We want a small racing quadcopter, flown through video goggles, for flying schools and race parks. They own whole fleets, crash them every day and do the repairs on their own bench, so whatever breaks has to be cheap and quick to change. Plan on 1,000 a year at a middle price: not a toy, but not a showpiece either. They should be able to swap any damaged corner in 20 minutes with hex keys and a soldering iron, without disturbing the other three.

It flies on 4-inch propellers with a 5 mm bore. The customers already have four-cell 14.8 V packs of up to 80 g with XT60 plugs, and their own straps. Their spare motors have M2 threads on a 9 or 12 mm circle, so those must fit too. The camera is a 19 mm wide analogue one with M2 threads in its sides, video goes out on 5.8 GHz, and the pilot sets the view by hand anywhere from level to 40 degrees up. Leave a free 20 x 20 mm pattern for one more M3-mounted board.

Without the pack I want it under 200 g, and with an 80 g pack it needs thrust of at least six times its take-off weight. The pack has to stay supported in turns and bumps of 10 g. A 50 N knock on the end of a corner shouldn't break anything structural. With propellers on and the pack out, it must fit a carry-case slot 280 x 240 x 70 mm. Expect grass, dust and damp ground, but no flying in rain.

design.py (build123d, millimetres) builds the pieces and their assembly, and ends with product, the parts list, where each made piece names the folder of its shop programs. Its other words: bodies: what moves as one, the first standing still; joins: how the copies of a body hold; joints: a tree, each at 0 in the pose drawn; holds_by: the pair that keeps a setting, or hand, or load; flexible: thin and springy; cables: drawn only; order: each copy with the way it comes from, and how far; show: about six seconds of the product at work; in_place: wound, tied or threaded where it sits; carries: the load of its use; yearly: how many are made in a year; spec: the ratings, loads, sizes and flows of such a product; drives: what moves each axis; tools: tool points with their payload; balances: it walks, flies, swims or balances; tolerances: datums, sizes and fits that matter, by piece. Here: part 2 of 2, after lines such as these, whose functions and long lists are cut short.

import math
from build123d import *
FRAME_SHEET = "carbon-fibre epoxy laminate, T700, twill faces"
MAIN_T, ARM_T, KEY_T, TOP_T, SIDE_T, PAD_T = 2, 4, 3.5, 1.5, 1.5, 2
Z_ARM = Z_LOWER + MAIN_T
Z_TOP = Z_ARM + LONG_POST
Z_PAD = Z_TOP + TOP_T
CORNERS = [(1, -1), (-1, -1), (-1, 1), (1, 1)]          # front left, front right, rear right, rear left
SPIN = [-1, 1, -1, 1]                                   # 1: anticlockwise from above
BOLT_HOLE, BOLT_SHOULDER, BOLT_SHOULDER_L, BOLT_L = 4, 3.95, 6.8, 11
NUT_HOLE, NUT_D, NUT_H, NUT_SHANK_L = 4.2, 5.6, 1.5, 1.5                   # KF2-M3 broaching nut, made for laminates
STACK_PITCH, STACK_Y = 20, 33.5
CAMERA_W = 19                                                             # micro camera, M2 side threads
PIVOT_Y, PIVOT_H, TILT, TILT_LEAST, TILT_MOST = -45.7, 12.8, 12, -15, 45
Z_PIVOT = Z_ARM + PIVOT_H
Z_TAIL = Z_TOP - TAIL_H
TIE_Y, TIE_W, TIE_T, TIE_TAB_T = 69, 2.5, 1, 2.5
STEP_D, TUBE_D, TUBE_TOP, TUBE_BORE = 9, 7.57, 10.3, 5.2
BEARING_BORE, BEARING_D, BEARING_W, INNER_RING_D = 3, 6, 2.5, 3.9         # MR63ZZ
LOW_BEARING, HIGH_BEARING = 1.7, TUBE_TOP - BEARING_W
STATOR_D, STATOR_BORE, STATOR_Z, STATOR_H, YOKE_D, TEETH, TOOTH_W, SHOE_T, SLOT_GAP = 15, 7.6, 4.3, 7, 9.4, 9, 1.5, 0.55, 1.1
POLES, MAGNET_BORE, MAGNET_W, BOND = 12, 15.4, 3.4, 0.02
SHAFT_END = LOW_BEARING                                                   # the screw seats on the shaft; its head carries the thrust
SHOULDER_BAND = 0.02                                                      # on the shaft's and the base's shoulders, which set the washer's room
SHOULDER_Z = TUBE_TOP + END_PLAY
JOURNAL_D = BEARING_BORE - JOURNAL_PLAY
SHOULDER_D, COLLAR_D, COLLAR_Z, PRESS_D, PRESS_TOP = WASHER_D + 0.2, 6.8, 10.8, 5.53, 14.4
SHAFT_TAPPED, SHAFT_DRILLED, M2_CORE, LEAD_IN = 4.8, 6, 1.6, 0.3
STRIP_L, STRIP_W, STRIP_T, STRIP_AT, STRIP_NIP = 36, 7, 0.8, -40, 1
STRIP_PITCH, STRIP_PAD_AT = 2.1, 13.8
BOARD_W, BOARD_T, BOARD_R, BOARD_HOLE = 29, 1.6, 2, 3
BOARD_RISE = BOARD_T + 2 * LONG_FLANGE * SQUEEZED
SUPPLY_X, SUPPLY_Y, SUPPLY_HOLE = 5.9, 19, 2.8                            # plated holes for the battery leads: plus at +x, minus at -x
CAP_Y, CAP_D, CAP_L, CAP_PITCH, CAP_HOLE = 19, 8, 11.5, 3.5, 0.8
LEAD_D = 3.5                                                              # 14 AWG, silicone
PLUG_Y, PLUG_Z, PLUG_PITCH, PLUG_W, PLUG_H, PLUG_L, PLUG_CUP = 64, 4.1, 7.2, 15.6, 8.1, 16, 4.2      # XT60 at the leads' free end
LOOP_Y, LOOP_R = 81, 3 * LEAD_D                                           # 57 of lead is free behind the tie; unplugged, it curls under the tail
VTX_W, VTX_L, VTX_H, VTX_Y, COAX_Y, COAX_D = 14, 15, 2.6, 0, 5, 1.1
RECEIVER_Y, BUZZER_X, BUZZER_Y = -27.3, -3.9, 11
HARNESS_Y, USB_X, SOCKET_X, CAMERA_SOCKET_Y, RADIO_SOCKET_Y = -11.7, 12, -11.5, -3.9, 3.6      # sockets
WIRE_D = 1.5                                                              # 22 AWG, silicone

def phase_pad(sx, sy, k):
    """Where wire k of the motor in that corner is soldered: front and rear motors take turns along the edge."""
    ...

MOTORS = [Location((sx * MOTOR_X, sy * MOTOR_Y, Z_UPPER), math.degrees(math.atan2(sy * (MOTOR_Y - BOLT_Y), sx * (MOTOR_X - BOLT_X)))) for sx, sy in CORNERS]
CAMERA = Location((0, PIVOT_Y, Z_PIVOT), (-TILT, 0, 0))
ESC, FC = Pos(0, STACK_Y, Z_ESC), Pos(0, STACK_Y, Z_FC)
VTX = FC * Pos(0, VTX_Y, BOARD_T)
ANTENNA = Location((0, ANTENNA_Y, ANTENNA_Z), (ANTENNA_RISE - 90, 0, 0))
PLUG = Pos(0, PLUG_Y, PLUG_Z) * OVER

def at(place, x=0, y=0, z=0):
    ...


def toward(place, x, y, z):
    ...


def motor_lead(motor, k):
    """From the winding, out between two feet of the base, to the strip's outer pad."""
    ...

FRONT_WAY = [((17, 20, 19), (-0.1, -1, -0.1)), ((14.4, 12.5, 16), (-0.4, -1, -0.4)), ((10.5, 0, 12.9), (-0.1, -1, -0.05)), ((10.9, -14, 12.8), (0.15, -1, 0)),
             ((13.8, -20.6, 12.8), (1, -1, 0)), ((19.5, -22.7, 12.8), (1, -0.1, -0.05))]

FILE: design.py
def phase_wire(motor, sx, sy, k):
    """From a pad on top of the speed controller to the strip's inner pad; the front motors' wires arch over the rear motors'."""
    lift, (x, y) = WIRE_D / 2, phase_pad(sx, sy, k)
    start, end = at(ESC, x, y, BOARD_T + lift), at(motor, STRIP_AT - STRIP_PAD_AT, sx * k * STRIP_PITCH, STRIP_T + lift)
    if sy > 0:
        return [["frame", start, [sx, -0.5 + 0.2 * k, 0.15 + 0.15 * k]], ["frame", end, [sx, -0.1, -0.4]]]
    through = [["frame", start, [sx * 0.6, -1, 0.65]]]
    if k >= 0:
        (lane, _, height), _ = FRONT_WAY[0]
        through.append(["frame", [round(sx * (lane + k * (WIRE_D + 0.1)), 2), round(start[1] - 7 - k, 2), height + 0.6], [sx * 0.1, -1, 0]])
    for (x, y, z), (dx, dy, dz) in FRONT_WAY:
        aside = k * (WIRE_D + 0.1) / math.hypot(dx, dy)
        through.append(["frame", [round(sx * (x - dy * aside), 2), round(y + dx * aside, 2), z], [sx * dx, dy, dz]])
    return through + [["frame", end, [sx, -0.25, -0.2]]]


def battery_lead(sx):
    """From its pad, under the tie and round a loop to the plug's cup. In use the free end folds up beside the antenna's stalk and meets the pack's lead over the tail."""
    x, loop = sx * (LEAD_D / 2 + 0.03), Pos(0, LOOP_Y, LOOP_R + LEAD_D / 2)
    return [["frame", at(ESC, sx * SUPPLY_X, SUPPLY_Y, BOARD_T + LEAD_D / 2), [0, 1, 0.25]], ["frame", [x, TIE_Y - TIE_W / 2, Z_TAIL - LEAD_D / 2], [0, 1, 0]],
            ["frame", [x, TIE_Y + TIE_W, Z_TAIL - LEAD_D / 2], [0, 1, 0]],
            *(["frame", at(loop * Rot(-turn, 0, 0), x, 0, LOOP_R), toward(loop * Rot(-turn, 0, 0), 0, 1, 0)] for turn in range(0, 181, 45)),
            ["frame", at(PLUG, sx * PLUG_PITCH / 2, -PLUG_CUP), toward(PLUG, 0, 1, 0)]]


def under_the_top(x, socket_y, start):
    """Along the top plate's spine and down into a socket of the flight controller."""
    z = Z_TOP - 0.9
    return [*start, ["frame", [x, -12, z], [0, 1, 0]], ["frame", [x, 12, z], [0, 1, 0]], ["frame", [SOCKET_X + 1 + (x + 2) * 0.9, STACK_Y + socket_y - 5, z], [-0.4, 1, 0]],
            ["frame", at(FC, SOCKET_X, socket_y, BOARD_T + 5.6), [0, 0, -1]]]


def names(piece, first, last=None):
    return [f"{piece}-{k}" for k in range(first, (last or first) + 1)]


def male(d, pitch, top, length):
    return [{"male": True, "d": d, "pitch": pitch, "from": [0, 0, top], "to": [0, 0, -length]}]


def female(d, pitch, start, end):
    return {"male": False, "d": d, "pitch": pitch, "from": list(start), "to": list(end)}


UP, DOWN = [0, 0, 1], [0, 0, -1]
ROTOR_NAMES = ["front left rotor", "front right rotor", "rear right rotor", "rear left rotor"]
PROPS = ["Propeller CW-1", "Propeller CCW-1", "Propeller CW-2", "Propeller CCW-2"]
CARBON = {"material": FRAME_SHEET, "finish": "#2c2c2e plastic"}
BLACK_ALLOY = {"material": "aluminium 7075-T6", "finish": "black anodised"}
NYLON = {"material": "PA6", "finish": "#f0ac74 plastic"}
WOUND_STATOR, BALL_BEARING = "wound brushless motor stator 1507, 9 teeth, 2800 rpm/V, 14.8 V 15 A", "ball bearing MR63ZZ 3x6x2.5"
CAMERA_UNIT = "analogue FPV camera with filter window, 19 mm, composite video out, brass M2 inserts, 5 V 1 W, 6 g"


def magnets(k):
    return names("Magnet", POLES * (k - 1) + 1, POLES * k)


def put(copies, way, travel):
    return {"put": copies, "from": way, "travel": travel}


def motor_steps(k):
    """Once its glue has set, each bell is balanced to G6.3 (0.015 g mm) with putty on the spokes; the putty is left off"""
    low, high = ([f"Bearing outer ring-{n}", f"Bearing inner ring-{n}"] for n in (2 * k - 1, 2 * k))
    rotor = {"group": f"bell {k}", "steps": [{"put": [f"Bell-{k}"]}, put([f"Motor shaft-{k}"], DOWN, 20), put([f"Flux ring-{k}"], DOWN, 14), put(magnets(k), DOWN, 12),
                                             put([f"Spring washer-{k}"], DOWN, 12)]}
    # the bearings' retaining compound sets on a ground pin that keeps their bores in line; the oiled journal then slides in without a press
    return [{"group": f"motor {k}", "steps": [{"put": [f"Motor base-{k}"]}, put(low, DOWN, 8), put(high, UP, 6), put([f"Stator-{k}", f"Winding-{k}"], UP, 10),
                                              rotor, put([f"@bell {k}"], UP, 14), put([f"Shaft screw-{k}"], DOWN, 8)]},
            put([f"@motor {k}"], UP, 10), put([f"Skid-{k}"], DOWN, 6), put(names("Motor screw", 4 * k - 3, 4 * k), DOWN, 12)]


product = {
    "name": "4-inch FPV quadcopter",
    "yearly": 1000,
    "pieces": {
        "Lower plate": {"folder": "lower_plate", **CARBON},
        "Upper plate": {"folder": "upper_plate", **CARBON},
        "Top plate": {"folder": "top_plate", **CARBON},
        "Camera plate": {"folder": "camera_plate", **CARBON},
        "Arm": {"folder": "arm", **CARBON},
        "Arm key": {"folder": "arm_key", **CARBON},
        "Long standoff": {"folder": "long_standoff", **BLACK_ALLOY},
        "Short standoff": {"folder": "short_standoff", **BLACK_ALLOY},
        "Cone washer": {"folder": "cone_washer", **BLACK_ALLOY},
        "Bumper": {"folder": "bumper", **NYLON},
        "Skid": {"folder": "skid", **NYLON},
        "Tail mount": {"folder": "tail_mount", "material": "TPU", "finish": "#3a3a3c rubber"},
        "Battery pad": {"folder": "battery_pad", "material": "rubber EPDM", "finish": "#4a4a4c rubber"},
        "Motor base": {"folder": "motor_base", **BLACK_ALLOY},
        "Bell": {"folder": "bell", **BLACK_ALLOY},
        "Flux ring": {"folder": "flux_ring", "material": "free-cutting steel 11SMnPb30", "finish": "nickel"},
        "Motor shaft": {"folder": "motor_shaft", "material": "alloy steel 42CrMo4", "finish": "blackened steel"},
        "Propeller CW": {"folder": "propeller_cw", "material": "PA6", "finish": "#232325 plastic"},
        "Propeller CCW": {"folder": "propeller_ccw", "material": "PA6", "finish": "#232325 plastic"},
        "Wire strip": {"folder": "wire_strip", "material": "FR4", "finish": "#3c3c3e plastic"},
        "Speed controller": {"folder": "speed_controller", "material": "FR4", "finish": "black plastic"},
        "Flight controller": {"folder": "flight_controller", "material": "FR4", "finish": "black plastic"},
        "Stator": {"bought": WOUND_STATOR, "material": "electrical steel M270-35A", "finish": "#3f6b4f paint", "grams": 4},
        "Winding": {"bought": WOUND_STATOR, "material": "copper", "finish": "copper", "grams": 2},
        "Magnet": {"bought": "arc magnet N52SH 7 x 3.4 x 1", "material": "NdFeB", "finish": "nickel", "grams": 0.18},
        "Bearing outer ring": {"bought": BALL_BEARING, "material": "bearing steel 100Cr6", "finish": "steel", "grams": 0.2},
        "Bearing inner ring": {"bought": BALL_BEARING, "material": "bearing steel 100Cr6", "finish": "steel", "grams": 0.08},
        "Spring washer": {"bought": "curved spring washer 3.1 x 5 x 0.12, 0.45 high", "material": "spring steel", "finish": "steel", "grams": 0.011, "flexible": True},
        "Camera": {"bought": CAMERA_UNIT, "material": "ABS", "finish": "black plastic", "grams": 5.7,
                   "threads": [female(2, 0.4, (side * CAMERA_W / 2, 0, 0), (side * (CAMERA_W / 2 - 3.5), 0, 0)) for side in (1, -1)]},
        "Camera window": {"bought": CAMERA_UNIT, "material": "glass", "finish": "#d2d4d6 plastic", "grams": 0.3},
        "Video transmitter": {"bought": "5.8 GHz video transmitter module 25 mW, 5 V 1 W, U.FL socket", "finish": "nickel", "grams": 1.5},
        "Video antenna": {"bought": "5.8 GHz circular-polarised antenna, coaxial lead with U.FL plug", "finish": "#6a6a6c plastic", "grams": 2},
        "Receiver": {"bought": "2.4 GHz radio receiver with ceramic antenna, 5 V 0.25 W", "finish": "black plastic", "grams": 0.5},
        "Battery plug": {"bought": "XT60 cable plug, male, 60 A", "finish": "black plastic", "grams": 3.3},
        "Cable tie": {"bought": "cable tie 2.5 x 100", "material": "PA6", "finish": "black plastic", "grams": 0.1},
        "Capacitor": {"bought": "low-ESR polymer capacitor 330 uF 35 V, 8 x 11.5", "finish": "black plastic", "grams": 0.9},
        "Buzzer": {"bought": "magnetic buzzer 5 x 5 x 2, 5 V 0.4 W", "finish": "black plastic", "grams": 0.1},
        "Harness socket": {"bought": "JST SH socket and plug, 8 ways, side entry", "finish": "#d8d2c0 plastic", "grams": 0.2},
        "Camera socket": {"bought": "JST SH socket and plug, 3 ways, top entry", "finish": "#d8d2c0 plastic", "grams": 0.1},
        "Radio socket": {"bought": "JST SH socket and plug, 4 ways, top entry", "finish": "#d8d2c0 plastic", "grams": 0.1},
        "USB socket": {"bought": "USB micro-B socket", "finish": "nickel", "grams": 0.2},
        "Grommet": {"bought": "M2 damping grommet for a 3 mm hole", "material": "silicone", "finish": "black rubber", "grams": 0.06},
        "Arm bolt": {"bought": "socket shoulder bolt M3 x 11, 12.9", "material": "alloy steel 42CrMo4", "finish": "blackened steel", "grams": 1.3, "threads": male(3, 0.5, -BOLT_SHOULDER_L, BOLT_L)},
        "Press nut": {"bought": "broaching nut KF2-M3 for laminates, knurled shank", "material": "stainless steel 303", "finish": "stainless steel", "grams": 0.3,
                      "threads": [female(3, 0.5, (0, 0, NUT_H), (0, 0, -NUT_SHANK_L))]},
        "Standoff screw": {"bought": "ISO7380 M2.5x8", **BLACK_ALLOY},
        "Motor screw": {"bought": "ISO4762 M2x8", "finish": "stainless steel"},
        "Stack screw": {"bought": "ISO10642 M2x16", "finish": "stainless steel"},
        "Stack nut": {"bought": "ISO4032 M2", "finish": "stainless steel"},
        "Lock nut": {"bought": "ISO10511 M2", "finish": "stainless steel"},
        "Camera screw": {"bought": "button head socket screw M2 x 4, with locking patch", "material": "stainless steel 304", "finish": "stainless steel", "grams": 0.17, "threads": male(2, 0.4, 0, 4)},
        "Shaft screw": {"bought": "button head socket screw M2 x 4, with thread locker", "material": "stainless steel 304", "finish": "stainless steel", "grams": 0.17, "threads": male(2, 0.4, 0, 4)},
        "Propeller nut": {"bought": "low nylon-insert lock nut M5, aluminium", **BLACK_ALLOY, "grams": 0.4, "threads": [female(5, 0.8, (0, 0, 0), (0, 0, 5))]},
    },
    "bodies": {
        "frame": ["Lower plate-1"],
        **{name: [f"Motor shaft-{k}", f"Bell-{k}", f"Flux ring-{k}", *magnets(k), f"Spring washer-{k}", f"Shaft screw-{k}", *names("Bearing inner ring", 2 * k - 1, 2 * k),
                  PROPS[k - 1], f"Propeller nut-{k}"]
           for k, name in enumerate(ROTOR_NAMES, 1)},
        "camera": ["Camera-1", "Camera window-1", *names("Camera screw", 1, 2)],
    },
    "joins": [
        *[join for k in range(1, 5) for join in (
            [f"Press nut-{k}", "Upper plate-1", "press"], [f"Wire strip-{k}", f"Arm-{k}", "glue"], [f"Stator-{k}", f"Motor base-{k}", "glue"],
            *([outer, f"Motor base-{k}", "glue"] for outer in names("Bearing outer ring", 2 * k - 1, 2 * k)),
            # the inner rings are a sliding fit on the journal, shut in between the spring washer and the shaft screw's head
            [f"Motor shaft-{k}", f"Bell-{k}", "press"], [f"Flux ring-{k}", f"Bell-{k}", "glue"], *([magnet, f"Flux ring-{k}", "glue"] for magnet in magnets(k)))],
        ["Battery pad-1", "Top plate-1", "glue"], ["Camera window-1", "Camera-1", "glue"], ["Receiver-1", "Lower plate-1", "glue"],
        *[[part, "Speed controller-1", "solder"] for part in ("Capacitor-1", "Harness socket-1")], ["Capacitor-1", "Speed controller-1", "glue"],
        *[[part, "Tail mount-1", "press"] for part in ("Short standoff-1", "Short standoff-2", "Video antenna-1")], ["Cable tie-1", "Tail mount-1", "tie"],
        *[[part, "Flight controller-1", "solder"] for part in ("Harness socket-2", "Camera socket-1", "Radio socket-1", "USB socket-1", "Buzzer-1", "Video transmitter-1")],
    ],
    "joints": [
        *[{"name": name, "type": "hinge", "on": "frame", "moves": name, "at": at(motor, z=STATOR_Z), "axis": UP} for name, motor in zip(ROTOR_NAMES, MOTORS)],
        {"name": "camera tilt", "type": "hinge", "on": "frame", "moves": "camera", "at": [0, PIVOT_Y, Z_PIVOT], "axis": [-1, 0, 0], "range": [TILT_LEAST - TILT, TILT_MOST - TILT],
         "holds_by": ["Camera screw-1", "Camera plate-1"]},
    ],
    # 2800 rpm/V is 3.4 mN m an ampere: 8 A steady, 15 A at peak. At that peak a rotor turns 26000 rpm in still air and lifts 5 N;
    # in fast flight it unloads to 33000 rpm. With its battery the craft weighs 2.7 N and hovers at 9500 rpm.
    "drives": [{"joint": name, "by": [f"Stator-{k}", magnets(k)[0]], "rated": 0.027, "peak": 0.05, "speed": 33000 * 6} for k, name in enumerate(ROTOR_NAMES, 1)],
    "tools": [{"on": "Battery pad-1", "at": [0, 0, Z_PAD + PAD_T], "payload_kg": 0.08}],
    "balances": True,
    "tolerances": {"Motor shaft": {"datums": [[JOURNAL_D / 2 - LEAD_IN, 0, SHAFT_END]],
                                   "features": [{"at": [JOURNAL_D / 2, 0, (SHAFT_END + SHOULDER_Z) / 2], "size": "h6", "ra": 0.4},
                                                {"at": [(JOURNAL_D + SHOULDER_D) / 4, 0, SHOULDER_Z], "place": SHOULDER_BAND}]},
                   "Motor base": {"datums": [[(TUBE_BORE + BEARING_D) / 4, 0, LOW_BEARING + BEARING_W]],
                                  "features": [{"at": [(TUBE_BORE + BEARING_D) / 4, 0, HIGH_BEARING], "place": SHOULDER_BAND}]}},
    # Rails. Battery, 4 cells, 14.8 V, 32 A with all four motors at their rating and 60 A at their peak: XT60 plug, two 14 AWG leads, the speed controller's pads,
    #   its 4 oz planes and two 0.5 mOhm shunts side by side (0.45 W each at 60 A), with a capacitor and a surge diode across it; through a 1 A fuse and the harness to the flight controller.
    #   On the speed controller, 10 V 0.1 A for the gate drivers, and 3.3 V 2 A for the four controllers.
    #   5 V 2 A on the flight controller for camera, receiver, buzzer and video transmitter, and 3.3 V for its processor, gyroscope and display chip.
    # Each motor: three half bridges of the speed controller, three 22 AWG wires, the arm's strip, three leads. Back-EMF gives the position; there is no brake or encoder.
    # Harness: battery, ground, current signal and four throttle lines. Camera: 5 V, ground, video. Receiver: 5 V, ground, serial in and out. Antenna: one coaxial lead.
    # Stop: the radio's arming switch and its failsafe cut all four throttles, and pulling the plug isolates the craft.
    "cables": [
        *[{"d": LEAD_D, "finish": colour, "through": battery_lead(sx)} for sx, colour in ((1, "red rubber"), (-1, "black rubber"))],
        {"d": COAX_D, "finish": "black rubber", "through": [["frame", at(VTX, 0, COAX_Y + 1.2, VTX_H + 1), [0, 1, 0]], ["frame", at(ESC, 0, CAP_Y - 2, BOARD_T + CAP_L + 1.6), [0, 1, 0]],
                                                            ["frame", at(ESC, 0, CAP_Y + 4.5, BOARD_T + CAP_L + 0.8), [0, 1, -0.1]], ["frame", at(ANTENNA), toward(ANTENNA, 0, 0, 1)]]},
        *[{"d": WIRE_D, "finish": "black rubber", "through": motor_lead(motor, k)} for motor in MOTORS for k in (-1, 0, 1)],
        *[{"d": WIRE_D, "finish": "black rubber", "through": phase_wire(motor, sx, sy, k)} for motor, (sx, sy) in zip(MOTORS, CORNERS) for k in (-1, 0, 1)],
        *[{"d": 0.7, "finish": "black rubber", "through": [["frame", at(ESC, k - 3.5, HARNESS_Y - 3.5, BOARD_T + 1.45), [0, -1, 0]],
                                                           ["frame", at(ESC, k - 3.5, HARNESS_Y - 6.2, BOARD_T + 1.45 + BOARD_RISE / 2), UP],
                                                           ["frame", at(FC, k - 3.5, HARNESS_Y - 3.5, BOARD_T + 1.45), [0, 1, 0]]]} for k in range(8)],
        # the camera's three wires and the receiver's four, each twisted bundle as one cable
        {"d": 1.4, "finish": "black rubber", "through": under_the_top(-2, CAMERA_SOCKET_Y, [["camera", at(CAMERA, -2, 7.5, 3), toward(CAMERA, 0, 1, 0)], ["frame", [-2, -28, 16.5], [0, 1, 0]], ["frame", [-2, -22, 23], [0, 0.2, 1]]])},
        {"d": 1.4, "finish": "black rubber", "through": under_the_top(1, RADIO_SOCKET_Y, [["frame", [1, RECEIVER_Y + 1, Z_ARM + 2.4], UP], ["frame", [1, -23, 23], [0, 0.5, 1]]])},
    ],
    # Every screw without a lock nut or a locking patch goes in with thread locker.
    "order": [
        # the four bolts stand on their heads in a nest, and their shoulders locate washers, plate and arms; the roots locate the key; the bolts then draw the deck down
        {"put": ["Lower plate-1"]},
        *[step for k in range(1, 5) for step in ({"group": f"bolt {k}", "steps": [{"put": [f"Arm bolt-{k}"]}, put([f"Cone washer-{k}"], UP, 16)]}, put([f"@bolt {k}"], DOWN, 16))],
        *[put([f"Arm-{k}"], UP, 12) for k in range(1, 5)],
        put(["Arm key-1"], UP, 10),
        {"group": "deck", "steps": [{"put": ["Upper plate-1"]}, put(names("Press nut", 1, 4), UP, 5), put(names("Stack screw", 1, 4), DOWN, 18), put(names("Stack nut", 1, 4), UP, 16)]},
        put(["@deck"], UP, 10),
        *[step for k in range(1, 5) for step in motor_steps(k)],
        put(names("Wire strip", 1, 4), UP, 6),
        {"group": "speed stage", "steps": [{"put": ["Speed controller-1"]}, put(["Capacitor-1", "Harness socket-1"], UP, 5), put(names("Grommet", 1, 4), UP, 6)]},
        put(["@speed stage"], UP, 16),
        # all motor wires and both battery leads are soldered now, from above, while the speed controller lies open
        {"group": "flight stage", "steps": [{"put": ["Flight controller-1"]}, put(["Harness socket-2", "Camera socket-1", "Radio socket-1", "USB socket-1", "Buzzer-1"], UP, 8),
                                            put(["Video transmitter-1"], UP, 8), put(names("Grommet", 5, 8), UP, 6)]},
        put(["@flight stage"], UP, 12),
        put(names("Lock nut", 1, 4), UP, 6),
        put(["Receiver-1"], UP, 10),
        put(["Bumper-1"], DOWN, 6),
        put(names("Long standoff", 1, 4) + names("Short standoff", 1, 2), UP, 26),
        put(names("Standoff screw", 1, 6), DOWN, 12),
        put(["Tail mount-1"], UP, 12),
        {"put": ["Cable tie-1"], "in_place": "tied"},
        # the tied leads are cut to length, and the plug is soldered on
        put(["Battery plug-1"], [0, 1, 0], 25),
        put(["Video antenna-1"], toward(ANTENNA, 0, 0, 1), 12),
        {"group": "camera cage", "steps": [{"put": ["Camera-1", "Camera window-1"]}, put(["Camera plate-1"], [1, 0, 0], 5), put(["Camera plate-2"], [-1, 0, 0], 5),
                                           put(["Camera screw-1"], [1, 0, 0], 8), put(["Camera screw-2"], [-1, 0, 0], 8)]},
        put(["@camera cage"], UP, 32),
        # harness, camera, receiver and antenna are plugged in before the top plate goes on
        put(["Top plate-1"], UP, 10),
        put(names("Standoff screw", 7, 12), UP, 12),
        put(["Battery pad-1"], UP, 5),
        put(PROPS, UP, 16),
        put(names("Propeller nut", 1, 4), UP, 10),
    ],
    "show": [
        {"move": {"camera tilt": TILT_MOST - TILT}, "seconds": 1},
        {"move": {"camera tilt": 13}, "seconds": 0.6},
        {"move": {name: 360 * spin for name, spin in zip(ROTOR_NAMES, SPIN)}, "seconds": 1.2},
        {"move": {name: 2880 * spin for name, spin in zip(ROTOR_NAMES, SPIN)}, "seconds": 3.2, "steady": True},
    ],
    "carries": [{"on": ["Battery pad-1"], "newtons": 8}],      # an 80 g battery at ten times its weight
    "spec": {"grams": 193, "volts": 14.8, "watts": 890, "loads": [{"on": f"Propeller nut-{k}", "newtons": 6, "way": UP} for k in range(1, 5)]},
}
